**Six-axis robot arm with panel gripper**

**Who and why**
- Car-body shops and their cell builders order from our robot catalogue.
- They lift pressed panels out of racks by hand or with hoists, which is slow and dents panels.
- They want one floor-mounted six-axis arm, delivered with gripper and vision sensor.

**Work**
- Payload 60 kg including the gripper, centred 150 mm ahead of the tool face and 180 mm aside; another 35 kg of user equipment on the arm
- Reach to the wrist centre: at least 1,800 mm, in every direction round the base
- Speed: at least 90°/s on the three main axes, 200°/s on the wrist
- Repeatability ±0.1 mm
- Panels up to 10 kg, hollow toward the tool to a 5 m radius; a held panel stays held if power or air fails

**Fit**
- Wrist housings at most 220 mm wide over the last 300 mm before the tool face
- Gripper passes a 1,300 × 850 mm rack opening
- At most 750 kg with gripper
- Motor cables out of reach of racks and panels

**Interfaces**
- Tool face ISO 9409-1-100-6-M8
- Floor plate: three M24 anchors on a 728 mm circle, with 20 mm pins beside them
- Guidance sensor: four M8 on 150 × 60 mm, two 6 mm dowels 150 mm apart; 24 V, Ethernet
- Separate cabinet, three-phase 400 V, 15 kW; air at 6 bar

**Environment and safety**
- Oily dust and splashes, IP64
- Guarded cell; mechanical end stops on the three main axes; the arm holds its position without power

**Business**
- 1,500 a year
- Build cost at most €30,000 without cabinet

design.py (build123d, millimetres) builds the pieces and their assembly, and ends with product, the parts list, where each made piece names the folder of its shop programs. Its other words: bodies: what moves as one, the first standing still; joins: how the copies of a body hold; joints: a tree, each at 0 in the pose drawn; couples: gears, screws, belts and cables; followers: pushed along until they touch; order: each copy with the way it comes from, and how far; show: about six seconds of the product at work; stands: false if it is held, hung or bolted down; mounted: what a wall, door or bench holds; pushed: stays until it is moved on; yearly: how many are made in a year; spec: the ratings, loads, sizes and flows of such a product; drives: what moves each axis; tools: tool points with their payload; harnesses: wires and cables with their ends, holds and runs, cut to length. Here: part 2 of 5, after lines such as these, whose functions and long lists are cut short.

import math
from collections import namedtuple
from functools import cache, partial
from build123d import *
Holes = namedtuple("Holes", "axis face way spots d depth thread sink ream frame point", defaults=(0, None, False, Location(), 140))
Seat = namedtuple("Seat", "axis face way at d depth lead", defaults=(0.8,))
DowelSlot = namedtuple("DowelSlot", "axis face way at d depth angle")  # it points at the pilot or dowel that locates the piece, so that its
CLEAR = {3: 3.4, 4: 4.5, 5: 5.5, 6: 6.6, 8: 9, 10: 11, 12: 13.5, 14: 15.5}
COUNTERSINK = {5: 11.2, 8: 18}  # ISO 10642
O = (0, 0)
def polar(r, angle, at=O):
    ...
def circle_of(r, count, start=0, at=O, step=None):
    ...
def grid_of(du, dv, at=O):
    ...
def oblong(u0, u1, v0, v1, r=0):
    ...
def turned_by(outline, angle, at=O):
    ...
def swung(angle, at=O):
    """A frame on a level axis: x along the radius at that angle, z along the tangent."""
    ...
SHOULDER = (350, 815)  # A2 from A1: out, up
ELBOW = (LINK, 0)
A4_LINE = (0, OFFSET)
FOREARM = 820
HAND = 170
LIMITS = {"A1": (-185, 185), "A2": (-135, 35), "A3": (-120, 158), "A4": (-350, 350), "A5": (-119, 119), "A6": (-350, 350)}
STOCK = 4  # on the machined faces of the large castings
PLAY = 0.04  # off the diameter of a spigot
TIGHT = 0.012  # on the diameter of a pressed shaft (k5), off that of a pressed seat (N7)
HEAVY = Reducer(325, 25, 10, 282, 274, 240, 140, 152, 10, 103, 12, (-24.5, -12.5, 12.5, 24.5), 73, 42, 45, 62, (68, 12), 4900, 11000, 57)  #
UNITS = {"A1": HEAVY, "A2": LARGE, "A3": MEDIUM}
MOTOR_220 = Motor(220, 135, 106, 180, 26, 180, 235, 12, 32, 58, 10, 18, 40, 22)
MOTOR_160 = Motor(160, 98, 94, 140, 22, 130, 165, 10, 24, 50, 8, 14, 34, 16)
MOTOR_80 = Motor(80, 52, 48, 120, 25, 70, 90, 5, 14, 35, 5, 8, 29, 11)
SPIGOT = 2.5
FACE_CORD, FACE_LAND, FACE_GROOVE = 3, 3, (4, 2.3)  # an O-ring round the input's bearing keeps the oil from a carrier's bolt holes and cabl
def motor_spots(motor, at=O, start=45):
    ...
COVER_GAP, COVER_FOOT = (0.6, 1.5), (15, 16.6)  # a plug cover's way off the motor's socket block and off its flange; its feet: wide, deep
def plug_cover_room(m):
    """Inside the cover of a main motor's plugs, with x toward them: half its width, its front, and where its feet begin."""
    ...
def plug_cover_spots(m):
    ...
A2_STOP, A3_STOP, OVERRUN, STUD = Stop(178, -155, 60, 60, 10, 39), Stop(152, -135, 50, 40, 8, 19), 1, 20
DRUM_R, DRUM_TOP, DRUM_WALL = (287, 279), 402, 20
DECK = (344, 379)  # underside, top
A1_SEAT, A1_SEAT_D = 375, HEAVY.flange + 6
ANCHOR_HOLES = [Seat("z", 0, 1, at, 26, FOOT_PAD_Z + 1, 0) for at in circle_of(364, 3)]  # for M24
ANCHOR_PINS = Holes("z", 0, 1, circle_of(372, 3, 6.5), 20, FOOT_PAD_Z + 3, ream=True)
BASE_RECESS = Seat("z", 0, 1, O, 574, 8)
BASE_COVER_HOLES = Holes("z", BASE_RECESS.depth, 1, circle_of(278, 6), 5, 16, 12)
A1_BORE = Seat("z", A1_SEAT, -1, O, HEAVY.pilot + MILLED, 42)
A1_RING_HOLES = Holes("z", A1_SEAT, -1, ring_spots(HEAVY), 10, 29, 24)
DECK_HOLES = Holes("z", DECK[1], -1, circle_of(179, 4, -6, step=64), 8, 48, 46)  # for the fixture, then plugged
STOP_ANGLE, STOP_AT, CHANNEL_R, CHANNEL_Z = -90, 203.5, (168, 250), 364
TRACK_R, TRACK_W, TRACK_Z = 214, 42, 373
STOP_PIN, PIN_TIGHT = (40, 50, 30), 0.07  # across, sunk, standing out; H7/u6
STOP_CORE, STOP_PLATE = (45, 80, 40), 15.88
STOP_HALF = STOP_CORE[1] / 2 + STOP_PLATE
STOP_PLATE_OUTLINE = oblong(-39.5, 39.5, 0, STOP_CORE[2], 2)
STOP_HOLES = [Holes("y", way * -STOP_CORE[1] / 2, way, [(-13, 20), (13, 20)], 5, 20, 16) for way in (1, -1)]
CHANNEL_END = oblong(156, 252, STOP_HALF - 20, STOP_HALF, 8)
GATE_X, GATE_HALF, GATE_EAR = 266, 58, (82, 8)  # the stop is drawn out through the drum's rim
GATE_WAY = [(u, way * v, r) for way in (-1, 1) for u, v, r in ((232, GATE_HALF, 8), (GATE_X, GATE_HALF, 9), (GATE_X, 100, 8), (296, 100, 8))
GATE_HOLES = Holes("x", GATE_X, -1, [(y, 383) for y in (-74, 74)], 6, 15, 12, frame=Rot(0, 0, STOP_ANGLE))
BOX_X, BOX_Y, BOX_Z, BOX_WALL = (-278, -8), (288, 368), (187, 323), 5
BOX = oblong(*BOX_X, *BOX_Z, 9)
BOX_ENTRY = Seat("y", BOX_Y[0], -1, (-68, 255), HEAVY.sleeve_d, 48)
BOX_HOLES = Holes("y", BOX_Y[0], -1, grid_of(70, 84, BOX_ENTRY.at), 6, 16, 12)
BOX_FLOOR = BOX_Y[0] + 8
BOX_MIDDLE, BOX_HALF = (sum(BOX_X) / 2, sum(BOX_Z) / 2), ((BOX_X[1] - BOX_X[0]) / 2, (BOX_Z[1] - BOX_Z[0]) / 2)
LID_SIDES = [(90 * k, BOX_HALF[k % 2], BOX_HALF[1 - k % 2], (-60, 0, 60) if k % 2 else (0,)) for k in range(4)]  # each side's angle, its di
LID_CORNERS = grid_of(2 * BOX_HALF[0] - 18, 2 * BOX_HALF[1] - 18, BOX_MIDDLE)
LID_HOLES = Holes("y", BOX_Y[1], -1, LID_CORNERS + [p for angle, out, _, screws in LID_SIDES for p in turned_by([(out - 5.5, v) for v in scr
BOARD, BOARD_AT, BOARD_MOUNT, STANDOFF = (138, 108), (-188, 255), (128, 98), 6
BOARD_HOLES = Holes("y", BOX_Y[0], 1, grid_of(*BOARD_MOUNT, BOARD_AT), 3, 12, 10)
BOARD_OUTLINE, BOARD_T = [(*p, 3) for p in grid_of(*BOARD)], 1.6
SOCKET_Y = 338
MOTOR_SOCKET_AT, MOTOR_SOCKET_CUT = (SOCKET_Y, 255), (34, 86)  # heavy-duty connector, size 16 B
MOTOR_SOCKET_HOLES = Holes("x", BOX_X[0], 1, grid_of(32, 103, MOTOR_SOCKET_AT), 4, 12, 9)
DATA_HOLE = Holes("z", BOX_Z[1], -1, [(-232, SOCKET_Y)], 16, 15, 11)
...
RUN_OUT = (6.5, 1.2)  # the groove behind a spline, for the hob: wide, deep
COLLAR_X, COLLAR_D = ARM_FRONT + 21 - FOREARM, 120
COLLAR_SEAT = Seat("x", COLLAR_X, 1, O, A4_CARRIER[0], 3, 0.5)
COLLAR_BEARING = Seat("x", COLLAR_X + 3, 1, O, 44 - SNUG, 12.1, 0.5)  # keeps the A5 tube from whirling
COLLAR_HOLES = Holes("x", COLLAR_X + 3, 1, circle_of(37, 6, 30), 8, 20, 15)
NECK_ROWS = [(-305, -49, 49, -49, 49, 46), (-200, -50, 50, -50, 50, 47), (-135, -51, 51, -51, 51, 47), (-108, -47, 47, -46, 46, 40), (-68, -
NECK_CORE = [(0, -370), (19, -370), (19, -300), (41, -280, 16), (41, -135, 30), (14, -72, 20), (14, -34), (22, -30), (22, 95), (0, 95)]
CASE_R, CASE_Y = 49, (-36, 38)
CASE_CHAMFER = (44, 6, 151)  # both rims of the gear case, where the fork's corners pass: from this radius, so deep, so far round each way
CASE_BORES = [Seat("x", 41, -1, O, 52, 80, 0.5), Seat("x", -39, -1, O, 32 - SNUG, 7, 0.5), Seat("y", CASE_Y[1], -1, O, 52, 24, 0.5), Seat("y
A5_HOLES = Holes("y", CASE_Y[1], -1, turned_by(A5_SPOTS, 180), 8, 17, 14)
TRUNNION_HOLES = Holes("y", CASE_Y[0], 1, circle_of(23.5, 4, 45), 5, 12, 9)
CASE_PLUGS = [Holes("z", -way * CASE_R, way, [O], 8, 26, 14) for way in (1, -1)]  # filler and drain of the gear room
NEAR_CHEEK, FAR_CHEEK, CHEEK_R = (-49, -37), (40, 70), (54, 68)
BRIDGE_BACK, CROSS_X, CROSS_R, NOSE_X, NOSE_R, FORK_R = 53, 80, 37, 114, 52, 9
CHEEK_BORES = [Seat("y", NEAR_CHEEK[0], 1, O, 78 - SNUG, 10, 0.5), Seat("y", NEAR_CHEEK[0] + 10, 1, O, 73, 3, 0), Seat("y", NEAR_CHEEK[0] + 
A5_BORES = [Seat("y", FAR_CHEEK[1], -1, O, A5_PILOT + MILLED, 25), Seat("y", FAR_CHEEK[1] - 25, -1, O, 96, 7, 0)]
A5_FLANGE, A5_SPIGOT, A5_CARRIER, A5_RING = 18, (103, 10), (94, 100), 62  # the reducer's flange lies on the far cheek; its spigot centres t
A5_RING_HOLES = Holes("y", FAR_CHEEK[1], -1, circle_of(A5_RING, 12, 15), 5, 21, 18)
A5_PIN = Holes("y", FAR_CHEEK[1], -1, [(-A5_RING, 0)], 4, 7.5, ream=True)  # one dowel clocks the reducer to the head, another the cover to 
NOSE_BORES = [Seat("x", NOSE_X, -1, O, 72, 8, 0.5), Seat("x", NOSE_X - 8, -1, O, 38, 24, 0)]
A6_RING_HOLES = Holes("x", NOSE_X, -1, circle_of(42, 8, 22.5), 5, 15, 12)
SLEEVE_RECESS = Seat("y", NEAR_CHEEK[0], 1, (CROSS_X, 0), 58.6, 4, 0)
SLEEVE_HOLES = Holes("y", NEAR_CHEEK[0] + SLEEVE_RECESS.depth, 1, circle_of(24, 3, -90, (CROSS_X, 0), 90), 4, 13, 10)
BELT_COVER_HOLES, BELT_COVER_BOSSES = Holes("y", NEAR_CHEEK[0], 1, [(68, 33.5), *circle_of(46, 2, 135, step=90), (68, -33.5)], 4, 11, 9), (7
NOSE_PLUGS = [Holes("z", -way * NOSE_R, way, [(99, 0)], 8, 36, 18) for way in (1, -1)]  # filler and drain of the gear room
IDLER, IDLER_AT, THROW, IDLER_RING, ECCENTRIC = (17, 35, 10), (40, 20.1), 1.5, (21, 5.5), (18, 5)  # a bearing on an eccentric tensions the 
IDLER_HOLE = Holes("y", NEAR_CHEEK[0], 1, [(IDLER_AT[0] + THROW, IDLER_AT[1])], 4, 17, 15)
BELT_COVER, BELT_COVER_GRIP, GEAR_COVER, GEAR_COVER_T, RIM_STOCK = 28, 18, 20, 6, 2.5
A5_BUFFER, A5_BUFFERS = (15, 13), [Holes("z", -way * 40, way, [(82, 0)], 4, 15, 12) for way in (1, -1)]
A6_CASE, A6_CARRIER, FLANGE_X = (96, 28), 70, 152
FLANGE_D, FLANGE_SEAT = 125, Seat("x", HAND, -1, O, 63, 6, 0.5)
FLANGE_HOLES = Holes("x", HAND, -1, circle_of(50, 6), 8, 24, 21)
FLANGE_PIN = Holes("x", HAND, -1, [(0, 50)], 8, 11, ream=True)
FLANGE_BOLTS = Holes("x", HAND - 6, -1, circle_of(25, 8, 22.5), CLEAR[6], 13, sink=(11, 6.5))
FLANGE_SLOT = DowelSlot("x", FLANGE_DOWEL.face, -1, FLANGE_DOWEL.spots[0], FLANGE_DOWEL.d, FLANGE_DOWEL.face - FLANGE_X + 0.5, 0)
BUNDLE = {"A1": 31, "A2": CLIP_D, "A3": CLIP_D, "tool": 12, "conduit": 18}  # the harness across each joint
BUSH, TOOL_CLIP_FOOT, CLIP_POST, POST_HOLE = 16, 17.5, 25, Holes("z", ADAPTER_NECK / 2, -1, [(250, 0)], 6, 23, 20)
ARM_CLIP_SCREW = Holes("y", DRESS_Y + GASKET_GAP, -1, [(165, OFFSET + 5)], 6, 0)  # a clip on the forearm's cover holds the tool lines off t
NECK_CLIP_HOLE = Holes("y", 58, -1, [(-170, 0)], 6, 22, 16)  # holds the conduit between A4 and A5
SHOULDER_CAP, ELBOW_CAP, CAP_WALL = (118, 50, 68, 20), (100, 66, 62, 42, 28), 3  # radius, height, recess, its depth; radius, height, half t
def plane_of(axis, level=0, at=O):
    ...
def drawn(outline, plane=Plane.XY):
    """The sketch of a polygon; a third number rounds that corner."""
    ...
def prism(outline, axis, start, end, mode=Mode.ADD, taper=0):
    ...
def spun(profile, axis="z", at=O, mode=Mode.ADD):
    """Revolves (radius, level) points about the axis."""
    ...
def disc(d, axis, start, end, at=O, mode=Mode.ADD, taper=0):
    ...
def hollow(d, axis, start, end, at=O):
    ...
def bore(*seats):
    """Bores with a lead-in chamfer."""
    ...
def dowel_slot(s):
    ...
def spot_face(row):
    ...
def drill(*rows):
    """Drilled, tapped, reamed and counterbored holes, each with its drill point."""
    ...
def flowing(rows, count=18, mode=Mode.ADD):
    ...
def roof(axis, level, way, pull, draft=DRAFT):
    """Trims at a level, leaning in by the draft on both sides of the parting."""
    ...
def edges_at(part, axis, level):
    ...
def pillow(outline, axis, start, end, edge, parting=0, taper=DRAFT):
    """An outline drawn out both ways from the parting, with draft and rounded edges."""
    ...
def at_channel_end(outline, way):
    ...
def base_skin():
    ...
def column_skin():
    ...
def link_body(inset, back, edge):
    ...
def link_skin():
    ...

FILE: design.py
@cache
def forearm_skin():
    with BuildPart() as arm:
        flowing(ARM_ROWS)
        spun([(0, A3_BOSS_Y - STOCK), (A3_BOSS_R, A3_BOSS_Y - STOCK), (A3_BOSS_R + 3.2, 0), (A3_BOSS_R + 2.5, 12, 14), (A3_BOSS_R - 22, 40), (0, 40)], "y")
        disc(2 * MOTOR_160.corner, "y", 30, A3_MOTOR_Y + STOCK, taper=2)
        disc(70, "y", 30, A3_MOTOR_Y + STOCK, polar(92, -45), taper=2)
        for at in A3_MOUNT.cover.spots:
            disc(24, "y", 30, A3_MOTOR_Y + STOCK, at, taper=2)
        for pad in (DRESS_PAD, ARM_COVER_PAD):
            prism(pad, "y", 40, DRESS_Y + STOCK, taper=3)
        add(pillow(A3_LUG, "y", A3_BOSS_Y + 2, 8, (0, 0), taper=1.2))
        add(pillow(ARM_EAR, "y", -45, 10, (5, 5)))
        spun([(0, ARM_FRONT - 26), (66, ARM_FRONT - 26), (ARM_COLLAR / 2, ARM_FRONT - 14, 4), (ARM_COLLAR / 2, ARM_FRONT + 6), (0, ARM_FRONT + 6)], "x", A4_LINE)
        roof("x", ARM_FRONT + STOCK + 1, 1, "y")
        roof("x", ARM_REAR - STOCK - 1, -1, "y")
        add(pillow([(140, 20), (140, 62), (215, 48, 100), (300, 44, 10), (320, 20)], "y", -20, 20, (6, 6)))  # rib along the top
    return arm.part


@cache
def hood_skin():
    with BuildPart() as hood:
        add(pillow(HOOD, "y", *HOOD_Y, (10, 10)))
        add(pillow([(ARM_REAR + 7, 60), (ARM_REAR + 7, 112), (ARM_REAR - HOOD_LIP - 4, 112, 4), (ARM_REAR - HOOD_LIP - 4, 60)], "y", HOOD_Y[0] + 3, HOOD_Y[1] - 3, (0, 0)))
        roof("x", ARM_REAR + STOCK + 1, 1, "y")
    return hood.part


@cache
def wrist_skin():
    with BuildPart() as wrist:
        flowing(NECK_ROWS, 16)
        spun([(0, COLLAR_X - 5), (COLLAR_D / 2, COLLAR_X - 5), (COLLAR_D / 2, COLLAR_X + 10, 6), (50, COLLAR_X + 34), (44, COLLAR_X + 44), (0, COLLAR_X + 44)], "x")
        spun([(0, CASE_Y[0] - 3), (CASE_R - 1, CASE_Y[0] - 3), (CASE_R, 0), (CASE_R - 1, CASE_Y[1] + 3), (0, CASE_Y[1] + 3)], "y")
        disc(24, "y", 42, NECK_CLIP_HOLE.face + 2, NECK_CLIP_HOLE.spots[0], taper=5)
        roof("x", COLLAR_X - STOCK, -1, "y")
        roof("x", CASE_BORES[0].face + STOCK, 1, "y")
    return wrist.part


def belt_case(inset=0):
    """The outline of the near cheek and its cover: a round end on A5, a smaller one on the cross shaft."""
    big, small = CHEEK_R[0] - inset, CROSS_R - inset
    lean = math.degrees(math.acos((big - small) / CROSS_X))
    with BuildSketch() as sketch:
        with BuildLine():
            a, b = polar(big, lean), polar(small, lean, (CROSS_X, 0))
            ThreePointArc(a, (-big, 0), (a[0], -a[1]))
            ThreePointArc(b, (CROSS_X + small, 0), (b[0], -b[1]))
            Line(a, b)
            Line((a[0], -a[1]), (b[0], -b[1]))
        make_face()
    return sketch.sketch


@cache
def head_skin():
    with BuildPart() as head:
        extrude(plane_of("y", NEAR_CHEEK[1] + 4) * belt_case(), 20)
        for level, way in zip(NEAR_CHEEK, (-1, 1)):
            roof("y", level + way * 3.6, way, "z")
        with BuildPart():
            disc(2 * CHEEK_R[1], "y", FAR_CHEEK[0] - 4, FAR_CHEEK[1] + 4)
            for level, way in zip(FAR_CHEEK, (-1, 1)):
                roof("y", level + way * 3.6, way, "z")
        add(pillow([(BRIDGE_BACK - 8, -42), (100, -42), (100, 30, 10), (BRIDGE_BACK + 8, 66, 6), (BRIDGE_BACK - 8, 66)], "z", -25, 25, (4, 4), taper=2))
        spun([(0, -42), (31, -42), (31, 0), (0, 0)], "y", (CROSS_X, 0))
        spun([(0, BRIDGE_BACK - 4), (23, BRIDGE_BACK - 3), (NOSE_R, 96, 16), (NOSE_R, NOSE_X + 5), (0, NOSE_X + 5)], "x")
        roof("x", NOSE_X + STOCK, 1, "z")
    return head.part


# ---- The rooms inside them, with the prints of their cores
def base_room():
    with BuildPart() as room:
        inner = DRUM_R[0] - DRUM_WALL
        spun([(0, -40), (inner + 1, -40), (inner - 8, DECK[0], 16), (200, DECK[0], 8), (188, DECK[0] - 8, 6), (HEAVY.pilot / 2 - STOCK, DECK[0] - 8), (HEAVY.pilot / 2 - STOCK - 2, DRUM_TOP + 20), (0, DRUM_TOP + 20)])
        disc(HATCH_D, "x", -230, HATCH_X - STOCK, HATCH_AT)
    return room.part


def column_room():
    with BuildPart() as room:
        cup, neck = TURRET_R - TURRET_WALL, MOTOR_220.spigot / 2 - STOCK
        spun([(0, A1_FLOOR), (cup - 3, A1_FLOOR, 10), (cup - 3, A1_DECK, 10), (neck, A1_DECK), (neck, A1_MOTOR_Z + STOCK), (cup, A1_MOTOR_Z + STOCK, 8), (cup, 940), (0, 950)])
        add(pillow(CHEEK_ROOM, "y", *CHEEK_ROOM_Y, (6, 6), sum(CHEEK_ROOM_Y) / 2, 1))
        prism(oblong(-90, -14, A1_FLOOR + 3, A1_DECK - 1, 14), "x", 100, 225)
        disc(24, "y", CHEEK_ROOM_Y[0] - 1, COLUMN_EARTH.face + 2, COLUMN_EARTH.spots[0], Mode.SUBTRACT, 10)
        disc(2 * neck, "y", -30, 90, SHOULDER, taper=1.2)
        disc(WINDOW_D, "y", -30, 80, COLUMN_WINDOW, taper=1.2)
    return room.part


def link_room():
    with BuildPart() as room:
        add(link_body(LINK_WALL, LINK_BACK - LINK_WALL, 8))
        for at, unit, face, cap in LINK_ENDS:
            spun([(0, -200), (unit.flange / 2 + 6, -200), (unit.flange / 2 + 6, -226, 8), (0, -222)], "y", at, Mode.SUBTRACT)
        for x in {x for x, _ in LOAD_HOLES.spots}:
            prism(oblong(x - 17, x + 17, -38, 38, 14), "y", LINK_CREST, LINK_CREST + 30, Mode.SUBTRACT, 5)
        x = CLIP_HOLE.spots[0][0]
        prism(oblong(x - 14, x + 14, CLIP_HOLE.face - 13, CLIP_HOLE.face - 1, 4), "z", -120, 120, Mode.SUBTRACT)
        prism(oblong(x - 11, x + 11, -41, 30, 5), "y", CLIP_HOLE.face - 6, CLIP_HOLE.face + 3, Mode.SUBTRACT)
        for (at, unit, face, cap), opening in zip(LINK_ENDS, CAP_BORES):
            disc(unit.pilot - 5, "y", -232, face + 50, at, taper=1.2)
            disc(opening.d - 6, "y", cap + 30, cap - 45, at, taper=1.2)
        prism(LINK_WINDOW, "y", -215, LINK_COVER_Y + 45, taper=1.2)
    return room.part


def forearm_room():
    with BuildPart() as room:
        rows = [(x, y0 + ARM_WALL, y1 - ARM_WALL, z0 + ARM_WALL, z1 - ARM_WALL - 2 * (100 < x < 200), r - 8) for x, y0, y1, z0, z1, r in ARM_ROWS]
        flowing([(ARM_REAR - 60, *rows[0][1:]), *rows[1:-1], (448, -62, 62, -107, 17, 57)], 20)
        disc(2 * MOTOR_160.corner, "y", PLATE_Y[1] + 1, 70, mode=Mode.SUBTRACT)
        for at in A3_MOUNT.cover.spots:
            disc(24, "y", 70, 46, at, Mode.SUBTRACT, 5)
        y, z = ARM_EARTH.spots[0]
        prism(oblong(y - 20, y + 8, z - 8, z + 8, 7), "x", ARM_REAR - 2.5, ARM_REAR + 20, Mode.SUBTRACT)
        for y, z in HOOD_HOLES.spots:
            prism(oblong(y - 10, y + 10, *((z - 9, z + 30) if z > 0 else (z - 30, z + 9)), 8), "x", ARM_REAR - 2.5, ARM_REAR + 26, Mode.SUBTRACT)
        prism(ARM_WINDOW, "y", 35, DRESS_Y + 35, taper=1.2)
        prism(oblong(HOOD_Y[1] - HOOD_WALL, 70, -220, 130), "x", ARM_REAR - 2.5, ARM_REAR + 12, Mode.SUBTRACT)  # a rim for the hood to seal on
        spun([(0, A3_WALL_Y), (96, A3_WALL_Y, 8), (96, -60), (0, -60)], "y")
        for ledge in PLATE_LEDGES:
            prism(ledge, "x", PLATE_X[1] - 3, PLATE_X[1] + 24, Mode.SUBTRACT)
        spun([(0, 440), (A4_BORE.d / 2 - 3, 440), (A4_BORE.d / 2 - 3, ARM_FRONT + 60), (0, ARM_FRONT + 64)], "x", A4_LINE)
        disc(MOTOR_160.spigot - 6, "y", 30, 110, taper=1.2)
    return room.part


def hood_room():
    with BuildPart() as room:
        add(pillow(HOOD_ROOM, "y", HOOD_Y[0] + HOOD_WALL, HOOD_Y[1] - HOOD_WALL, (5, 5)))
        for y, z in HOOD_HOLES.spots[2:]:
            prism(oblong(y - 11, y + 11, z - 60, z + 11, 10), "x", ARM_REAR + 2.5, -280, Mode.SUBTRACT)
    return room.part


def neck_room():
    with BuildPart() as room:
        spun(NECK_CORE, "x")
    return room.part


def head_room():
    with BuildPart() as room:
        spun([(0, A5_BORES[1].face + 3), (A5_BORES[0].d / 2 - 3, A5_BORES[1].face + 3, 4), (A5_BORES[0].d / 2 - 3, FAR_CHEEK[1] + 60), (0, FAR_CHEEK[1] + 64)], "y")
    return room.part


def box_skin():
    with BuildPart() as box:
        prism(BOX, "y", BOX_Y[1] + 2, BOX_Y[0] - 2, taper=1.1)
        for x0, x1, z0, z1 in ((BOX_X[0] - 3, BOX_X[0] + 6, 196, 314), (-250, -214, BOX_Z[1] - 6, BOX_Z[1] + 3), (-114, -22, BOX_Z[0] - 3, BOX_Z[0] + 6)):
            prism(oblong(x0, x1, z0, z1), "y", BOX_Y[1] + 2, SOCKET_Y - 26, taper=1.1)  # pads for the sockets
    return box.part


def box_room():
    rim = BOX_Y[1] + 2
    with BuildPart() as room:
        prism(oblong(BOX_X[0] + BOX_WALL, BOX_X[1] - BOX_WALL, BOX_Z[0] + BOX_WALL, BOX_Z[1] - BOX_WALL, 7), "y", rim, BOX_FLOOR - 1, taper=1.5)
        fillet(edges_at(room, "y", BOX_FLOOR - 1), 3)
        for angle, out, _, screws in LID_SIDES:
            for v in screws:
                prism(turned_by(oblong(out - 12, out + 6, v - 7.5, v + 7.5, 6), angle, BOX_MIDDLE), "y", BOX_Y[0], rim + 1, Mode.SUBTRACT, 1.1)
        for at in LID_CORNERS:
            prism([(*p, 7) for p in grid_of(22, 22, [u + math.copysign(4, u - sum(span) / 2) for u, span in zip(at, (BOX_X, BOX_Z))])], "y", BOX_Y[0], rim + 1, Mode.SUBTRACT, 1.1)
        for at in BOX_BOSSES:
            disc(16, "y", BOX_Y[0], BOX_FLOOR + 2, at, Mode.SUBTRACT, 10)
        prism(oblong(BOX_X[0] + 25, BOX_X[1] - 25, BOX_Z[0] + 15, BOX_Z[1] - 15, 10), "y", rim, rim + 40, taper=3)
    return room.part


# ---- The castings as machined
def cut_off(axis, level, way):
    """Faces the whole piece at a level."""
    prism(oblong(-900, 900, -900, 900), axis, level, level + way * 30, Mode.SUBTRACT)


def channel_sketch():
    with BuildSketch(plane_of("z", CHANNEL_Z)) as sketch:
        Circle(CHANNEL_R[1])
        Circle(CHANNEL_R[0], mode=Mode.SUBTRACT)
        first, second = (at_channel_end([(100, STOP_HALF - 10), (400, STOP_HALF - 10)], way) for way in (-1, 1))
        add(drawn(first + second[::-1]), mode=Mode.INTERSECT)
        for outline in (at_channel_end(CHANNEL_END, -1), at_channel_end(CHANNEL_END, 1), turned_by(GATE_WAY, STOP_ANGLE)):
            add(drawn(outline))
    return sketch.sketch


def buffer_face(stop, angle, way, at, off=0):
    """The line of a buffer's seat, or one that lies `off` in front of it."""
    return turned_by([(stop.r + side * 42, way * (stop.length / 2 - off)) for side in (-1, 1)], angle, at)


def face_lugs(stop, angles, at, levels):
    for way, angle in angles.items():
        prism(buffer_face(stop, angle, way, at) + buffer_face(stop, angle, way, at, 12)[::-1], "y", *levels, Mode.SUBTRACT)


def milled_arc(tool, r, middle, half):
    """What a cutter, given as (radius, level) at its two ends, takes off on an arc round the y axis."""
    outline = [(r + way * out, level) for way in (1, -1) for out, level in tool[::way] if out or way > 0]
    revolve(swung(middle + half) * drawn(outline), Axis.Y, 2 * half, mode=Mode.SUBTRACT)
    for way in (-1, 1):
        spun([(0, tool[0][1]), *(p for p in tool if p[0]), (0, tool[1][1])], "y", polar(r, middle + way * half), Mode.SUBTRACT)


def gauge_track(t):
    milled_arc([(8, level) for level in t.levels], t.r + 8, t.middle, t.half)


def make_base():
    with BuildPart() as base:
        add(base_skin())
        add(base_room(), mode=Mode.SUBTRACT)
        cut_off("z", 0, -1)
        cut_off("z", DRUM_TOP, 1)
        prism(oblong(-130, -8, 188, 322), "y", BOX_Y[0], BOX_Y[0] + 10, Mode.SUBTRACT)
        hollow(HATCH_PAD + 64, "x", HATCH_X, HATCH_X - 10, HATCH_AT)
        prism([(0, DRUM_TOP - ZERO_NOTCH), (ZERO_NOTCH, DRUM_TOP), (-ZERO_NOTCH, DRUM_TOP)], "x", -DRUM_R[0], -250, Mode.SUBTRACT)
        hollow(A1_SEAT_D, "z", A1_SEAT, DRUM_TOP)
        extrude(channel_sketch(), 45, dir=(0, 0, 1), mode=Mode.SUBTRACT)
        spun(oblong(TRACK_R - TRACK_W / 2, TRACK_R + TRACK_W / 2, TRACK_Z, DRUM_TOP), mode=Mode.SUBTRACT)
        bore(BASE_RECESS, A1_BORE, BOX_ENTRY, *ANCHOR_HOLES)
        drill(ANCHOR_PINS, BASE_COVER_HOLES, A1_RING_HOLES, BOX_HOLES, HATCH_HOLES, DECK_HOLES, GATE_HOLES, BASE_EARTH, CELL_EARTH)
    return base.part


def machine(m):
    groove = m.bearing.d / 2 + FACE_LAND
    bore(m.pilot, m.bearing, m.seal, m.shaft, m.sleeve, m.spigot)
    spun(oblong(groove, groove + FACE_GROOVE[0], m.bearing.face, m.bearing.face + FACE_GROOVE[1]), m.bearing.axis, m.bearing.at, Mode.SUBTRACT)
    drill(m.bolts, m.screws, m.leads, m.cover)
    dowel_slot(m.pin)


def make_column():
    with BuildPart() as column:
        add(column_skin())
        add(column_room(), mode=Mode.SUBTRACT)
        cut_off("z", PLATE_Z, -1)
        hollow(304, "z", A1_MOTOR_Z, A1_MOTOR_Z + 10)
        hollow(A2_PAD_D, "y", A2_PAD_Y, A2_PAD_Y - 6, SHOULDER)
        face_lugs(A2_STOP, A2_LUG_ANGLES, SHOULDER, A2_LUG_Y)
        for at, d in ((SHOULDER, A2_MOTOR_PAD_D), (COLUMN_WINDOW, WINDOW_PAD)):
            hollow(d, "y", A2_MOTOR_Y, A2_MOTOR_Y + 6, at)
        machine(A1_MOUNT)
        machine(A2_MOUNT)
        bore(PIN_SEAT)
        spot_face(LIFTING_SEATS)
        spot_face(EARTH_SEAT)
        drill(COLUMN_COVER_HOLES, A1_GAUGE, A2_GAUGE, PLATE_HOLES, LIFTING_HOLES, FILLER_HOLE, FILLER_WAY, COLUMN_EARTH, *A2_BUFFERS)
    return column.part

def make_link_arm():
    with BuildPart() as link:
        add(link_skin())
        add(link_room(), mode=Mode.SUBTRACT)
        for (at, unit, face, cap), pad in zip(LINK_ENDS, CAP_PADS):
            hollow(unit.flange + 8, "y", face, face + 10, at)
            hollow(2 * pad + 2, "y", cap, cap - 10, at)
        prism(LINK_COVER, "y", LINK_COVER_Y, LINK_COVER_Y + 10, Mode.SUBTRACT)
        prism(oblong(320, 350, -44, 34), "y", CLIP_HOLE.face, CLIP_HOLE.face + 5, Mode.SUBTRACT)
        cut_off("x", LINK_GATE, 1)
        gauge_track(A2_TRACK)
        face_lugs(A3_STOP, A3_DOG_ANGLES, ELBOW, A3_DOG_Y)
        bore(*LINK_BORES, *CAP_BORES)
        drill(*LINK_RING_HOLES, *CAP_HOLES, LOAD_HOLES, LINK_COVER_HOLES, CLIP_HOLE, LINK_EARTH, END_HOLE, A2_MARK, A3_GAUGE, *A3_BUFFERS)
    return link.part


HOOD_SCREW_HOLES = [Holes("x", ARM_REAR - deep, 1, spots, CLEAR[6], deep + 2, sink=(11, deep - HOOD_LIP)) for spots, deep in ((HOOD_HOLES.spots[:2], 17), (HOOD_HOLES.spots[2:], 90))]


def make_forearm():
    with BuildPart() as arm:
        add(forearm_skin())
        add(forearm_room(), mode=Mode.SUBTRACT)
        cut_off("x", ARM_REAR, -1)
        cut_off("x", ARM_FRONT, 1)
        cut_off("y", A3_BOSS_Y, -1)
        gauge_track(A3_TRACK)
        prism(oblong(-105, 104, -190, 115), "y", A3_MOTOR_Y, A3_MOTOR_Y + 10, Mode.SUBTRACT)
        for at in A3_MOUNT.cover.spots:
            hollow(26, "y", A3_MOTOR_Y, A3_MOTOR_Y + 10, at)
        for pad in (DRESS_PAD, ARM_COVER_PAD):
            prism(pad, "y", DRESS_Y, DRESS_Y + 10, Mode.SUBTRACT)
        for outline in LEDGE_FACES:
            prism(outline, "x", PLATE_X[1] - 4, PLATE_X[1], Mode.SUBTRACT)
        machine(A3_MOUNT)
        bore(A4_BORE)
        drill(ARM_COVER_HOLES, A4_RING_HOLES, HOOD_HOLES, PLATE_SCREWS, PLATE_PINS, DRESS_HOLES, DRESS_CLIP_HOLE, ARM_EARTH, A3_MARK, *SIDE_HOLES)
    return arm.part


def make_hood():
    with BuildPart() as hood:
        add(hood_skin())
        add(hood_room(), mode=Mode.SUBTRACT)
        cut_off("x", ARM_REAR, 1)
        drill(*HOOD_SCREW_HOLES)
    return hood.part


def make_wrist_housing():
    edge, deep, half = CASE_CHAMFER
    with BuildPart() as wrist:
        add(wrist_skin())
        add(neck_room(), mode=Mode.SUBTRACT)
        cut_off("x", COLLAR_X, -1)
        cut_off("x", CASE_BORES[0].face, 1)
        for level, way in zip(CASE_Y, (-1, 1)):
            hollow(2 * CASE_R + 4, "y", level, level + way * 6)
            milled_arc([(deep + 0.3, level + way * 0.3), (0, level - way * deep)], edge + deep, 0, half)
        hollow(26, "y", NECK_CLIP_HOLE.face, NECK_CLIP_HOLE.face + 4, NECK_CLIP_HOLE.spots[0])
        bore(COLLAR_SEAT, COLLAR_BEARING, *CASE_BORES)
        drill(COLLAR_HOLES, A5_HOLES, TRUNNION_HOLES, NECK_CLIP_HOLE, *CASE_PLUGS)
    return wrist.part


def make_swing_head():
    with BuildPart() as head:
        add(head_skin())
        cut_off("x", NOSE_X, 1)
        cut_off("y", NEAR_CHEEK[0], -1)
        cut_off("y", FAR_CHEEK[1], 1)
        prism(oblong(-90, BRIDGE_BACK, NEAR_CHEEK[1], FAR_CHEEK[0], FORK_R), "z", -70, 70, Mode.SUBTRACT)
        for row in A5_BUFFERS:
            hollow(18, "z", row.face, row.face - row.way * 15, row.spots[0])
        bore(SLEEVE_RECESS, *CHEEK_BORES, *A5_BORES, *NOSE_BORES)
        drill(A5_RING_HOLES, A5_PIN, A6_RING_HOLES, SLEEVE_HOLES, IDLER_HOLE, BELT_COVER_HOLES, *A5_BUFFERS, *NOSE_PLUGS)
    return head.part


BOX_OPENING = Seat("y", BOX_Y[0], 1, BOX_ENTRY.at, 60, 8)
BOX_SCREW_HOLES = BOX_HOLES._replace(way=1, d=CLEAR[6], depth=11, thread=0)
MOTOR_SOCKET_WINDOW, MOTOR_SOCKET_WAY = [(*p, 4) for p in grid_of(*MOTOR_SOCKET_CUT, MOTOR_SOCKET_AT)], 14


def make_connector_box():
    with BuildPart() as box:
        add(box_skin())
        add(box_room(), mode=Mode.SUBTRACT)
        for axis, level, way in (("y", BOX_Y[0], -1), ("y", BOX_Y[1], 1), ("x", BOX_X[0], -1), ("z", BOX_Z[0], -1), ("z", BOX_Z[1], 1)):
            cut_off(axis, level, way)
        for at in BOX_BOSSES:
            hollow(14, "y", BOX_FLOOR, BOX_Y[1], at)
        prism(MOTOR_SOCKET_WINDOW, "x", BOX_X[0], BOX_X[0] + MOTOR_SOCKET_WAY, Mode.SUBTRACT)
        bore(BOX_OPENING)
        drill(LID_HOLES, BOX_EARTH, BOARD_HOLES, BOX_SCREW_HOLES, MOTOR_SOCKET_HOLES, DATA_HOLE, TOOL_HOLES)
    return box.part


# ---- Covers and caps
def plate(outline, axis, start, end, spots, d):
    with BuildPart() as part:
        prism(outline, axis, start, end)
        for at in spots:
            hollow(d, axis, start, end, at)
    return part.part


def round_plate(d, thickness, spots, hole):
    with BuildPart() as part:
        with BuildSketch():
            Circle(d / 2)
            with Locations(*spots):
                Circle(hole / 2, mode=Mode.SUBTRACT)
        extrude(amount=thickness)
    return part.part


def turned(profile):
    with BuildPart() as part:
        spun(profile)
    return part.part


def ring(bore_d, d, start, end, edge=0.3):
    r, outer = bore_d / 2, d / 2
    return [(r, start), (outer - edge, start), (outer, start + edge), (outer, end - edge), (outer - edge, end), (r, end)]


def make_base_cover():
    with BuildPart() as cover:
        add(round_plate(BASE_RECESS.d - 2, SHEET, BASE_COVER_HOLES.spots, CLEAR[5]))
        for at in COIL_SCREWS.spots:
            hollow(CLEAR[6], "z", 0, SHEET, at)
    return cover.part


def make_glide_sheet():
    return round_plate(GLIDE_D, GLIDE_T, COIL_SCREWS.spots, CLEAR[6])


def make_coil_bracket():
    foot, wide, leg = COIL_BRACKET
    with BuildPart() as bracket:
        prism([(-foot, 0), (0, 0, COIL_BEND + SHEET), (0, leg), (-SHEET, leg), (-SHEET, SHEET, COIL_BEND), (-foot, SHEET)], "y", -wide / 2, wide / 2)
        fillet([e for e in bracket.edges() if math.isclose(e.length, SHEET)], 6)
        for at in COIL_BRACKET_SPOTS:
            hollow(CLEAR[6], "z", 0, SHEET, at)
        hollow(CLEAR[6], "x", -SHEET, 0, (0, COIL_SCREW_Z))
    return bracket.part


def make_column_cover():
    return round_plate(WINDOW_PAD - 4, SHEET, WINDOW_SPOTS, CLEAR[5])


def make_link_cover():
    return plate(LINK_COVER, "z", 0, SHEET, LINK_COVER_HOLES.spots, CLEAR[5])


def make_arm_cover():
    with BuildPart() as cover:
        add(plate(ARM_COVER, "z", 0, SHEET, ARM_COVER_HOLES.spots, CLEAR[5]))
        hollow(CLEAR[ARM_CLIP_SCREW.d], "z", 0, SHEET, ARM_CLIP_SCREW.spots[0])
    return cover.part


def make_box_lid():
    return plate(BOX, "z", 0, SHEET, LID_HOLES.spots, CLEAR[4])


def make_base_hatch():
    return round_plate(HATCH_PAD - 2, SHEET, HATCH_SPOTS, CLEAR[5])


def plug_cover(m):
    """Folded round a main motor's plugs and cable ends; it slides on along the motor, over the end of the socket block."""
    t, top = SCREEN_T, motor_sizes(m)[3][0] + 12
    side, front, flange = plug_cover_room(m)
    rear = min(flange, m.waist * 2 ** 0.5 - side + 2.5)  # above the flange it reaches back to the motor's flank
    with BuildPart() as part:
        for start, level in {rear: m.flange + 2, flange: 6}.items():
            prism([(start, -side), (front, -side, 4), (front, side, 4), (start, side), (start, side + t), (front + t, side + t, 4 + t), (front + t, -side - t, 4 + t), (start, -side - t)], "z", level, top)
        for way in (-1, 1):
            prism([(way * side, 12), (way * side, 0, 1.5 + t), (way * (side + COVER_FOOT[1]), 0), (way * (side + COVER_FOOT[1]), t), (way * (side + t), t, 1.5), (way * (side + t), 12)], "x", flange, flange + COVER_FOOT[0])
        for at in plug_cover_spots(m):
            hollow(CLEAR[5], "z", 0, t, at)
    return part.part


def make_large_plug_cover():
    return plug_cover(MOTOR_220)


def make_small_plug_cover():
    return plug_cover(MOTOR_160)


# Gaskets: outline and window (polygons or diameters), screws, their holes
LID_LOBE = ((BOX_WALL, -9), (11, -5), (11, 5), (BOX_WALL, 9))
LID_WINDOW = [p for angle, out, half, screws in LID_SIDES
              for p in turned_by([(out - BOX_WALL, 22 - half, 4), *((out - deep, v + side, 2) for v in screws for deep, side in LID_LOBE), (out - BOX_WALL, half - 22, 4)], angle, BOX_MIDDLE)]
GASKETS = {"box": (BOX, LID_WINDOW, LID_HOLES.spots, CLEAR[4]), "hatch": (HATCH_PAD - 2, HATCH_D, HATCH_SPOTS, CLEAR[5]), "arm": (ARM_COVER, ARM_WINDOW, ARM_COVER_HOLES.spots, CLEAR[5]),
           "column": (WINDOW_PAD - 4, WINDOW_D, WINDOW_SPOTS, CLEAR[5]), "link": (LINK_COVER, LINK_WINDOW, LINK_COVER_HOLES.spots, CLEAR[5]),
           **{name: (2 * pad, seat.d, spots, CLEAR[4]) for name, pad, seat, spots in zip(("shoulder", "elbow"), CAP_PADS, CAP_BORES, CAP_SCREWS)}}


def gasket(outline, window, spots, d):
    with BuildPart() as part:
        for shape, mode in ((outline, Mode.ADD), (window, Mode.SUBTRACT)):
            (prism if isinstance(shape, list) else disc)(shape, "z", 0, GASKET, mode=mode)
        for at in spots:
            hollow(d, "z", 0, GASKET, at)
    return part.part


def make_box_gasket():
    return gasket(*GASKETS["box"])


def make_hatch_gasket():
    return gasket(*GASKETS["hatch"])


def make_column_gasket():
    return gasket(*GASKETS["column"])


def make_link_gasket():
    return gasket(*GASKETS["link"])


def make_arm_gasket():
    return gasket(*GASKETS["arm"])


def make_shoulder_gasket():
    return gasket(*GASKETS["shoulder"])


def make_elbow_gasket():
    return gasket(*GASKETS["elbow"])


def notch(at, r, angle=None):
    """A round-ended outline from a screw outward."""
    return turned_by(oblong(-r, 30, -r, r, r - 0.2), angle or math.degrees(math.atan2(at[1], at[0])), at)


def with_wells(outer, room, spots):
    """The outside of a cap with its screw wells, and the room inside it."""
    with BuildPart() as skin:
        add(outer)
        for at in spots:
            disc(CLEAR[4], "z", 0, CAP_WALL, at, Mode.SUBTRACT, -2)
            prism(notch(at, 6.2), "z", 70, CAP_WALL, Mode.SUBTRACT, 1)
    with BuildPart() as inside:
        add(room)
        for at in spots:
            prism(notch(at, 8.6), "z", 70, 0, Mode.SUBTRACT, 1)
    return skin.part, inside.part


def shoulder_cap_bodies():
    r, height, recess, depth = SHOULDER_CAP
    bodies = []
    for wall in (0, CAP_WALL):
        with BuildPart() as body:
            prism([(*p, 45 - wall) for p in circle_of(r - 1.1 * wall, 8, 22.5)], "z", 0, height - wall, taper=4)
            fillet(edges_at(body, "z", height - wall), 6 - wall)
            spun([(0, height - depth - wall), (recess - 8 + wall, height - depth - wall, 5 + wall), (recess + wall, height + 1), (0, height + 1)], mode=Mode.SUBTRACT)
        bodies.append(body.part)
    return with_wells(*bodies, CAP_SCREWS[0])


def elbow_cap_bodies():
    r, height, top, recess, depth = ELBOW_CAP
    bodies = []
    for wall in (0, CAP_WALL):
        rows = [(0, r, r - 1.5), (22, r - 5, r - 12), (44, r - 19, r - 42), (height - wall, top + wall, 26 + wall)]
        with BuildPart() as body:
            loft([drawn(turned_by(oblong(wall * 1.2 - half, half - wall * 1.2, wall * 1.2 - half, half - wall * 1.2, corner - wall * 1.2), 45), plane_of("z", z)) for z, half, corner in rows])
            prism(turned_by(oblong(-recess - wall, recess + wall, -recess - wall, recess + wall, 6 + wall), 45), "z", height + 1, height - depth - wall, Mode.SUBTRACT, 3)
        bodies.append(body.part)
    return with_wells(*bodies, CAP_SCREWS[1])


def moulded(outer, room):
    with BuildPart() as part:
        add(outer)
        add(room, mode=Mode.SUBTRACT)
    return part.part


def make_shoulder_cap():
    return moulded(*shoulder_cap_bodies())


def make_elbow_cap():
    return moulded(*elbow_cap_bodies())


def make_resolver_board():
    return plate(BOARD_OUTLINE, "z", 0, BOARD_T, grid_of(*BOARD_MOUNT), 3.2)


def make_board_screen():
    return plate(SCREEN, "z", 0, SCREEN_T, grid_of(*BOARD_MOUNT), CLEAR[3])


# ---- Stops and cable bushes
def make_stop_core():
    with BuildPart() as core:
        Box(*STOP_CORE, align=(Align.CENTER, Align.CENTER, Align.MIN))
        drill(*STOP_HOLES)
    return core.part


def make_stop_plate():
    with BuildPart() as part:
        prism(STOP_PLATE_OUTLINE, "z", 0, STOP_PLATE)
        with Locations(*[(*at, STOP_PLATE) for at in STOP_HOLES[0].spots]):
            CounterSinkHole(CLEAR[5] / 2, COUNTERSINK[5] / 2, counter_sink_angle=90)
    return part.part


PIN_PROFILE = ring(0, STOP_PIN[0] + PIN_TIGHT, -STOP_PIN[1], STOP_PIN[2], 1)
GATE = [(CHANNEL_R[1] + 7.5, 0, CHANNEL_R[1] - 20), *((u, way * v, r) for way in (-1, 1) for u, v, r in (
    (244, GATE_HALF - 0.5, 1), (GATE_X, GATE_HALF - 0.5, 8), (GATE_X, GATE_EAR[0], 1), (GATE_X + GATE_EAR[1], GATE_EAR[0], 2))[::-way])]
GATE_SCREW_HOLES = Holes("x", GATE_X + GATE_EAR[1], -1, GATE_HOLES.spots, CLEAR[6], GATE_EAR[1] + 2)


def make_stop_pin():
    return turned(PIN_PROFILE)


def make_stop_gate():
    """Closes the drum's rim, and is the channel's outer wall there."""
    with BuildPart() as gate:
        prism(GATE, "z", CHANNEL_Z, DRUM_TOP)
        drill(GATE_SCREW_HOLES)
    return gate.part


def stop_buffer(stop):
    return turned([(0, -STUD), (stop.stud / 2, -STUD), (stop.stud / 2, 0), (stop.d / 2, 0), (stop.d / 2, stop.length, 3), (0, stop.length)])


MOUTH, OVERSIZE, BUSHES = 30, 1, {axis: u.sleeve_d for axis, u in UNITS.items()}


def cable_bush(joint):
    """Grips the harness where it leaves a bore to move, and lets it bend over a bell mouth."""
    r, outer, rim = BUNDLE[joint] / 2, (BUSHES[joint] + OVERSIZE) / 2, BUSHES[joint] / 2 + 5
    return turned([(r, -MOUTH), (outer - 0.8, -MOUTH), (outer, 0.8 - MOUTH), (outer, 0), (rim, 0), (rim, rim - r, 1), (r, rim - r, rim - r - 1.5)])


def edge_guard(u):
    return turned(ring(u.sleeve_d - 3, u.sleeve_d + OVERSIZE / 2, 0, BUSH, 0.8))


# ---- Wrist drive
PLATE_FIXING = [PLATE_SCREWS._replace(way=-1, d=CLEAR[8], depth=16, thread=0), PLATE_PINS._replace(way=-1, spots=PLATE_PINS.spots[:1], depth=8, point=140)]
PLATE_SLOT = DowelSlot("x", PLATE_X[1], -1, PLATE_PINS.spots[1], PLATE_PINS.d, PLATE_FIXING[1].depth, (Vector(PLATE_PINS.spots[0]) - PLATE_PINS.spots[1]).get_signed_angle(Vector(1, 0)))


def make_motor_plate():
    with BuildPart() as part:
        prism(MOTOR_PLATE, "x", *PLATE_X)
        bore(PLATE_RECESS, *PLATE_BORES, PLATE_SEAT)
        for spots, wide, deep in ((SLIDE_AT, PLATE_RECESS.d, PLATE_RECESS.depth), (SLIDE_SPOTS, CLEAR[5], 10)):
            with BuildSketch(plane_of("x", PLATE_X[0])):
                with Locations(*spots):
                    SlotOverall(wide + SLIDE, wide, rotation=90)
            extrude(amount=deep, mode=Mode.SUBTRACT)
        for pocket in NUT_POCKETS:
            prism(pocket, "x", PLATE_X[1], PLATE_X[1] - SLIDING_NUT[2], Mode.SUBTRACT)
        drill(PLATE_MOTOR_HOLES, *PLATE_FIXING, BRIDGE_HOLES, BRIDGE_PINS)
        dowel_slot(PLATE_SLOT)
    return part.part


BRIDGE_BORE = Seat("x", BRIDGE_X[0], 1, A4_LINE, 48, BRIDGE_X[1] - BRIDGE_X[0] + 0.5, 0)
MIDDLE_BORES = [Seat("x", MIDDLE_X[0], 1, A4_LINE, 38, MIDDLE_X[1] - MIDDLE_X[0] + 0.5, 0), Seat("x", MIDDLE_X[1], -1, A4_LINE, BRIDGE_BORE.d, 8, 0)]
MIDDLE_PINS = BRIDGE_PINS._replace(face=MIDDLE_X[1])
BRIDGE_SCREW_HOLES = BRIDGE_HOLES._replace(face=BRIDGE_X[1], d=CLEAR[4], depth=6, thread=0, sink=(8, 5))


def bridge_holes(foot, wall):
    return BRIDGE_HOLES._replace(face=foot, way=1, d=CLEAR[4], depth=wall[1] - foot + 0.5, thread=0), BRIDGE_PINS._replace(face=foot, way=1, spots=BRIDGE_PINS.spots[:1])


def bridge_slot(foot):
    return DowelSlot("x", foot, 1, BRIDGE_PINS.spots[1], BRIDGE_PINS.d, BRIDGE_PINS.depth, 0)


def bridge(foot, wall, seats, top_holes):
    with BuildPart() as part:
        prism(BRIDGE, "x", foot, wall[1])
        prism(grid_of(BRIDGE_GAP, 100, A4_LINE), "x", foot, wall[0], Mode.SUBTRACT)
        bore(*seats)
        drill(*bridge_holes(foot, wall), top_holes)
        dowel_slot(bridge_slot(foot))
    return part.part


def make_middle_bridge():
    return bridge(PLATE_X[1], MIDDLE_X, MIDDLE_SEATS + MIDDLE_BORES, MIDDLE_PINS)


def make_bearing_bridge():
    return bridge(MIDDLE_X[1], BRIDGE_X, (BRIDGE_SEAT, BRIDGE_BORE), BRIDGE_SCREW_HOLES)


SPACER_SEATS = [Seat("z", SPACER, -1, O, MOTOR_80.spigot, 3, 0.5), Seat("z", SPACER - 3, -1, O, 44, SPACER, 0)]
SPACER_HOLES = Holes("z", SPACER, -1, motor_spots(MOTOR_80), 6.2, SPACER + 1)


def make_motor_spacer():
    with BuildPart() as part:
        prism(grid_of(MOTOR_80.frame, MOTOR_80.frame), "z", 0, SPACER)
        disc(MOTOR_80.spigot - PLAY, "z", 0, -SPIGOT)
        chamfer(edges_at(part, "z", -SPIGOT), 0.4)
        bore(*SPACER_SEATS)
        drill(SPACER_HOLES)
    return part.part


def pulley_radius(teeth):
    return teeth * BELT_PITCH / (2 * math.pi) - BELT_LAND


def keyway(d, start, end, width=KEY[0], depth=KEY_WAY):
    prism(oblong(0, d / 2 + depth, -width / 2, width / 2), "z", start, end, Mode.SUBTRACT)


def spline_teeth(d):
    return round(d / SPLINE) - 2


def spline_bore(d):
    return d - 3 * SPLINE


def spline_flanks(d, hub, points=3):
    """The involute flanks round a splined shaft, or round the bore of its hub, each as a row of points."""
    teeth, involute = spline_teeth(d), lambda a: math.tan(a) - a
    pitch, pressure = teeth * SPLINE / 2, math.radians(SPLINE_ANGLE)
    inner, outer = (spline_bore(d) / 2 - 0.05, d / 2 + 0.04) if hub else (pitch - 1.25 * SPLINE, d / 2 + 0.02)
    half = lambda r: math.degrees((math.pi * SPLINE / 2 - SPLINE_PLAY * (not hub)) / (2 * pitch) + involute(pressure) - involute(math.acos(min(1, pitch * math.cos(pressure) / r))))
    radii = [inner + (outer - inner) * k / (points - 1) for k in range(points)]
    return [[polar(r, 360 * k / teeth - way * half(r)) for r in radii[::way]] for k in range(teeth) for way in (1, -1)]


def spline(d, start, end, hub=False):
    flanks = spline_flanks(d, hub)
    with BuildSketch() as teeth:
        with BuildLine():
            for flank, following in zip(flanks, flanks[1:] + flanks[:1]):
                ThreePointArc(*flank)
                Line(flank[-1], following[0])
        make_face()
    with BuildSketch() as gaps:
        Circle(d / 2 + 0.5)
        add(teeth.sketch, mode=Mode.SUBTRACT)
    extrude(Pos(0, 0, start) * (teeth if hub else gaps).sketch, end - start, dir=(0, 0, 1), mode=Mode.SUBTRACT)


# teeth, bore, keyway or the splined shaft's diameter, and the steps (diameter, up to) that follow the flange
PULLEYS = {"motor": (TEETH_MOTOR, MOTOR_80.shaft - 2 * TIGHT, (5, 2.3), [(26, 50)]), "A4": (TEETH_ARM, spline_bore(30), 30, [(43, 14), (40 + TIGHT, 21)]),
           "A5": (TEETH_ARM, spline_bore(20), 20, [(33, 14), (30 + TIGHT, 21)]), "head": (TEETH_HEAD, 10 - TIGHT, (KEY[0], KEY_WAY), [(14.5, 14)])}


def pulley_ends(kind):
    """The toothed end and the hub's end, each from the bore outward. A splined pulley has a bearing seat at both."""
    teeth, bore_d, _, steps = PULLEYS[kind]
    r, lead, (seat, length) = pulley_radius(teeth), SPLINE_LEAD if kind in LIMITS else 0.3, steps[-1]
    end = lambda z, way: [(bore_d / 2, z + way * lead), (bore_d / 2 + lead, z), (seat / 2 - 0.3, z), (seat / 2, z + way * 0.3)]
    near, far, (collar, shoulder) = end(0, 1)[:2], end(length, -1), steps[0]
    if kind in LIMITS:
        near, far = end(shoulder - length - 0.5, 1) + [(seat / 2, -0.5), (collar / 2, -0.5), (collar / 2, 0)], far + [(seat / 2, shoulder), (collar / 2, shoulder)]
    return near + [(r, 0), (r, PULLEY_W), (r + 2.6, PULLEY_W)], far + [(collar / 2, PULLEY_W + 2), (r + 2.6, PULLEY_W + 2)]


def pulley(kind):
    (teeth, bore_d, key, steps), (near, far) = PULLEYS[kind], pulley_ends(kind)
    with BuildPart() as part:
        spun(near + far[::-1])
        with BuildSketch():
            with PolarLocations(pulley_radius(teeth) - GROOVE[1] + 4, teeth):
                SlotOverall(8, GROOVE[0])
        extrude(amount=PULLEY_W, mode=Mode.SUBTRACT)
        if kind in LIMITS:
            spline(key, near[1][1], steps[-1][1], hub=True)
        else:
            keyway(bore_d, 0, steps[-1][1], *key)
    return part.part


def make_motor_pulley():
    return pulley("motor")


def make_a4_pulley():
    return pulley("A4")


def make_a5_pulley():
    return pulley("A5")


def make_head_pulley():
    return pulley("head")


# From the front end backward: stock, bore, diameter of the ends, their lengths, whole length, interference at the front, length of the spline at the rear, a circlip's groove from that end
# As the wrist goes in, the splines enter one after another (25, 21 and 14 before it is home), and none has to turn by more than half a tooth.
Shaft = namedtuple("Shaft", "stock bore d ends length tight spline clip", defaults=(0, 0, 0))
A4_TUBE = Shaft(32, 24, 30, (18, 34), ARM_FRONT - 36 - A4_TEETH_X, 0.04, 23)
A5_TUBE = Shaft(22.225, 13, 20, (20, 38), FOREARM - 26 - PLATE_X[1] + 3, TIGHT, 27)
A6_SHAFT = Shaft(11, 0, 10, (0, 0), FOREARM - 13 - PLATE_X[0] + 8, spline=10, clip=17.9)
CROSS_SHAFT = Shaft(10, 0, 10, (0, 0), 52)
DRAW_HOLE = Holes("z", CROSS_SHAFT.length, -1, [O], 4, 15, 12)  # a screw draws the pulley on until it is flush, so that neither bearings nor teeth take the push

A5_TUBE_SEAT, A5_TUBE_WAIST = (22 + TIGHT, -COLLAR_BEARING.face - 24), 21.8  # ground: so far for the middle bearing, and thinner behind it to let that pass
NEEDLE, NEEDLE_SEAL = (10, 14, 10), 3  # HK1010, and the width of the lip seal outside each: they keep the gear room's grease out of the A5 tube and off the belts
NEEDLE_SEATS = [Seat("z", z, way, O, NEEDLE[1] - TIGHT, NEEDLE[2] + NEEDLE_SEAL + 1, 0.5) for z, way in ((0, 1), (A5_TUBE.length, -1))]
STEADY_SCREW = Holes("x", A5_TUBE.stock / 2, -1, [(0, A5_TUBE.length / 2 + 7)], 4, 8, 6.5)
KEY_AT, CIRCLIP_GROOVE = 6.5, (9.6, 1.1)  # DIN 471: diameter, width


def key_places(s):
    return (KEY_AT,) if s.spline else (KEY_AT, s.length - KEY_AT)


def shaft_profile(s):
    front, rear, r, step, lead = (s.d + s.tight) / 2, s.d / 2, s.stock / 2, s.length - s.ends[1], SPLINE_LEAD if s.spline else 0.3
    middle = [(r, s.ends[0]), (r, step)]
    if s is A5_TUBE:
        seat, end = A5_TUBE_SEAT
        middle = [(seat / 2, s.ends[0]), (seat / 2, end), (A5_TUBE_WAIST / 2, end), (A5_TUBE_WAIST / 2, step)]
    middle = [(front, s.ends[0]), *middle, (rear, step)] if s.bore else []
    return [(s.bore / 2, 0), (front - 0.5, 0), (front, 0.5), *middle, (rear, s.length - lead), (rear - lead, s.length), (s.bore / 2, s.length)]


def shaft(s, needles=False):
    with BuildPart() as part:
        spun(shaft_profile(s))
        for z in key_places(s):
            with BuildSketch(plane_of("x", s.d / 2 - KEY_SEAT, (0, z))):
                SlotOverall(KEY[1], KEY[0], rotation=90)
            extrude(amount=5, mode=Mode.SUBTRACT)
        if needles:
            bore(*NEEDLE_SEATS)
            drill(STEADY_SCREW)
        if s.spline:
            spun(oblong(s.d / 2 - RUN_OUT[1], s.d, s.length - s.spline - RUN_OUT[0], s.length - s.spline), mode=Mode.SUBTRACT)
            spline(s.d, s.length - s.spline, s.length)
        else:
            drill(DRAW_HOLE)
        if s.clip:
            spun(oblong(CIRCLIP_GROOVE[0] / 2, s.d, s.length - s.clip - CIRCLIP_GROOVE[1], s.length - s.clip), mode=Mode.SUBTRACT)
    return part.part


def make_a4_tube():
    return shaft(A4_TUBE)


def make_a5_tube():
    return shaft(A5_TUBE, needles=True)


def make_a6_shaft():
    return shaft(A6_SHAFT)


def make_cross_shaft():
    return shaft(CROSS_SHAFT)


STEADY_R = A5_TUBE.bore / 2 + 0.03
STEADY_BUSH = [(5.15, 0), (STEADY_R, 0), (STEADY_R, 13), (STEADY_R - 0.5, 14), (5.15, 14)]


def make_steady_bush():
    return turned(STEADY_BUSH)


# The two cartridges of the cross shafts, along z from the A6 axis outward
CARTRIDGE, SEAT_R, TRUNNION_D = (26, 51), (22 - TIGHT) / 2, 60 + TIGHT
CARTRIDGE_BORE = [(11.3, 51), (SEAT_R, 50.7), (SEAT_R, 45), (9, 45), (9, 32), (SEAT_R, 32), (SEAT_R, 26.3), (11.3, 26)]
TRUNNION = [(17.5, 26), (17.98, 26.5), (17.98, -CASE_Y[0]), (29.5, -CASE_Y[0]), (TRUNNION_D / 2, 0.5 - CASE_Y[0]), (TRUNNION_D / 2, -NEAR_CHEEK[0]), (32.5, -NEAR_CHEEK[0]), (32.5, 51)]
TRUNNION_SCREW_HOLES = Holes("z", CARTRIDGE[1], -1, TRUNNION_HOLES.spots, CLEAR[5], 16, sink=(9.5, 6.5))
BEARING_SLEEVE = [(17.5, 26), (17.98, 26.5), (17.98, -SLEEVE_HOLES.face), (29, -SLEEVE_HOLES.face), (29, 51)]
SLEEVE_SCREW_HOLES = Holes("z", CARTRIDGE[1], -1, [(u - CROSS_X, v) for u, v in SLEEVE_HOLES.spots], CLEAR[4], 7, sink=(7.6, 3.6))


def make_trunnion():
    with BuildPart() as part:
        spun(TRUNNION + CARTRIDGE_BORE)
        drill(TRUNNION_SCREW_HOLES)
    return part.part


def make_bearing_sleeve():
    with BuildPart() as part:
        spun(BEARING_SLEEVE + CARTRIDGE_BORE)
        drill(SLEEVE_SCREW_HOLES)
    return part.part


IDLER_R, IDLER_TOP, ECCENTRIC_R = (IDLER[0] + 0.008) / 2, IDLER_RING[1] + IDLER[2] + 0.1, 10.2
ECCENTRIC_H, ECCENTRIC_HEX = IDLER_TOP + ECCENTRIC[1], circle_of(ECCENTRIC[0] / 3 ** 0.5, 6)
ECCENTRIC_PROFILE = [(0, 0), (IDLER_R - 0.3, 0), (IDLER_R, 0.5), (IDLER_R, IDLER_TOP), (ECCENTRIC_R, IDLER_TOP), (ECCENTRIC_R, ECCENTRIC_H), (0, ECCENTRIC_H)]
ECCENTRIC_HOLE = Holes("z", ECCENTRIC_H, -1, [(THROW, 0)], 4.2, ECCENTRIC_H + 0.2, sink=(8, 4.5))
WASHER_T, THRUST_WASHER, REAR_WASHER, BELT_GUIDE = 0.91, (21, 10.3), (17.5, 10.3), (52, 4.2)  # outside, bore


def make_eccentric():
    with BuildPart() as part:
        spun(ECCENTRIC_PROFILE)
        prism(ECCENTRIC_HEX, "z", 0, ECCENTRIC_H, Mode.INTERSECT)
        drill(ECCENTRIC_HOLE)
    return part.part


def make_thrust_washer():  # between the A6 shaft's mitre gear and the end of the A5 tube
    return round_plate(THRUST_WASHER[0], WASHER_T, [O], THRUST_WASHER[1])


def make_rear_washer():  # with its circlip it keeps the A6 shaft from sliding forward into tight mesh
    return round_plate(REAR_WASHER[0], WASHER_T, [O], REAR_WASHER[1])


def make_belt_guide():  # the outer flange of a head pulley
    return round_plate(BELT_GUIDE[0], WASHER_T, [O], BELT_GUIDE[1])


BELT_COVER_SCREWS = Holes("z", BELT_COVER, -1, BELT_COVER_HOLES.spots, CLEAR[4], BELT_COVER + 1, sink=(8, BELT_COVER - BELT_COVER_GRIP))


def belt_cover_skin():
    with BuildPart() as cover:
        extrude(Plane.XY.offset(-RIM_STOCK) * belt_case(), BELT_COVER + RIM_STOCK, taper=3)
        fillet(edges_at(cover, "z", BELT_COVER), 8)
    return cover.part


def belt_cover_room():
    with BuildPart() as room:
        extrude(Plane.XY.offset(-RIM_STOCK) * belt_case(5), BELT_COVER + RIM_STOCK - 4.5, taper=3)
        fillet(edges_at(room, "z", BELT_COVER - 4.5), 4)
        for at, angle in zip(BELT_COVER_HOLES.spots, BELT_COVER_BOSSES):
            prism(notch(at, 6.5, angle), "z", BELT_COVER, -3, Mode.SUBTRACT, 2)
        prism(oblong(-22, CROSS_X + 15, -18, 18, 15), "z", -RIM_STOCK, -20, taper=3)
    return room.part


def make_belt_cover():
    with BuildPart() as cover:
        add(belt_cover_skin())
        add(belt_cover_room(), mode=Mode.SUBTRACT)
        cut_off("z", 0, -1)
        drill(BELT_COVER_SCREWS)
    return cover.part


GEAR_COVER_PROFILE = [(0, GEAR_COVER - GEAR_COVER_T), (A5_SPIGOT[0] / 2, GEAR_COVER - GEAR_COVER_T), (A5_SPIGOT[0] / 2, 0.5), (A5_SPIGOT[0] / 2 + 0.5, 0), (CHEEK_R[1], 0), (CHEEK_R[1], GEAR_COVER_T),
                      (A5_PILOT / 2, GEAR_COVER_T), (A5_PILOT / 2, GEAR_COVER - 4), (A5_PILOT / 2 - 4, GEAR_COVER), (0, GEAR_COVER)]
GEAR_COVER_HOLES = Holes("z", 0, 1, A5_RING_HOLES.spots, CLEAR[5], GEAR_COVER_T + 1)
GEAR_COVER_SLOT = DowelSlot("z", 0, 1, A5_PIN.spots[0], A5_PIN.d, GEAR_COVER_T + 0.5, 0)
A5_GAUGE = Holes("z", GEAR_COVER, -1, [(41, 0)], 8, 12, 9)


def make_gear_cover():
    with BuildPart() as cover:
        spun(GEAR_COVER_PROFILE)
        drill(GEAR_COVER_HOLES, A5_GAUGE)
        dowel_slot(GEAR_COVER_SLOT)
    return cover.part


FLANGE_PROFILE = [(0, FLANGE_X), (A6_CARRIER / 2, FLANGE_X), (A6_CARRIER / 2, FLANGE_X - 2.5), (A6_CARRIER / 2 + 0.5, FLANGE_X - 3), (42, FLANGE_X - 3), (42, FLANGE_X + 4), (FLANGE_D / 2 - 1, FLANGE_X + 4), (FLANGE_D / 2, FLANGE_X + 5),
                  (FLANGE_D / 2, HAND - 1), (FLANGE_D / 2 - 1, HAND), (FLANGE_SEAT.d / 2 + 0.5, HAND), (FLANGE_SEAT.d / 2, HAND - 0.5), (FLANGE_SEAT.d / 2, HAND - FLANGE_SEAT.depth), (0, HAND - FLANGE_SEAT.depth)]


def make_tool_flange():
    with BuildPart() as flange:
        spun(FLANGE_PROFILE, "x")
        drill(FLANGE_HOLES, FLANGE_PIN, FLANGE_BOLTS)
        dowel_slot(FLANGE_SLOT)
    return flange.part


# ---- Gripper
SPIGOT_R = (FLANGE_SEAT.d - PLAY) / 2
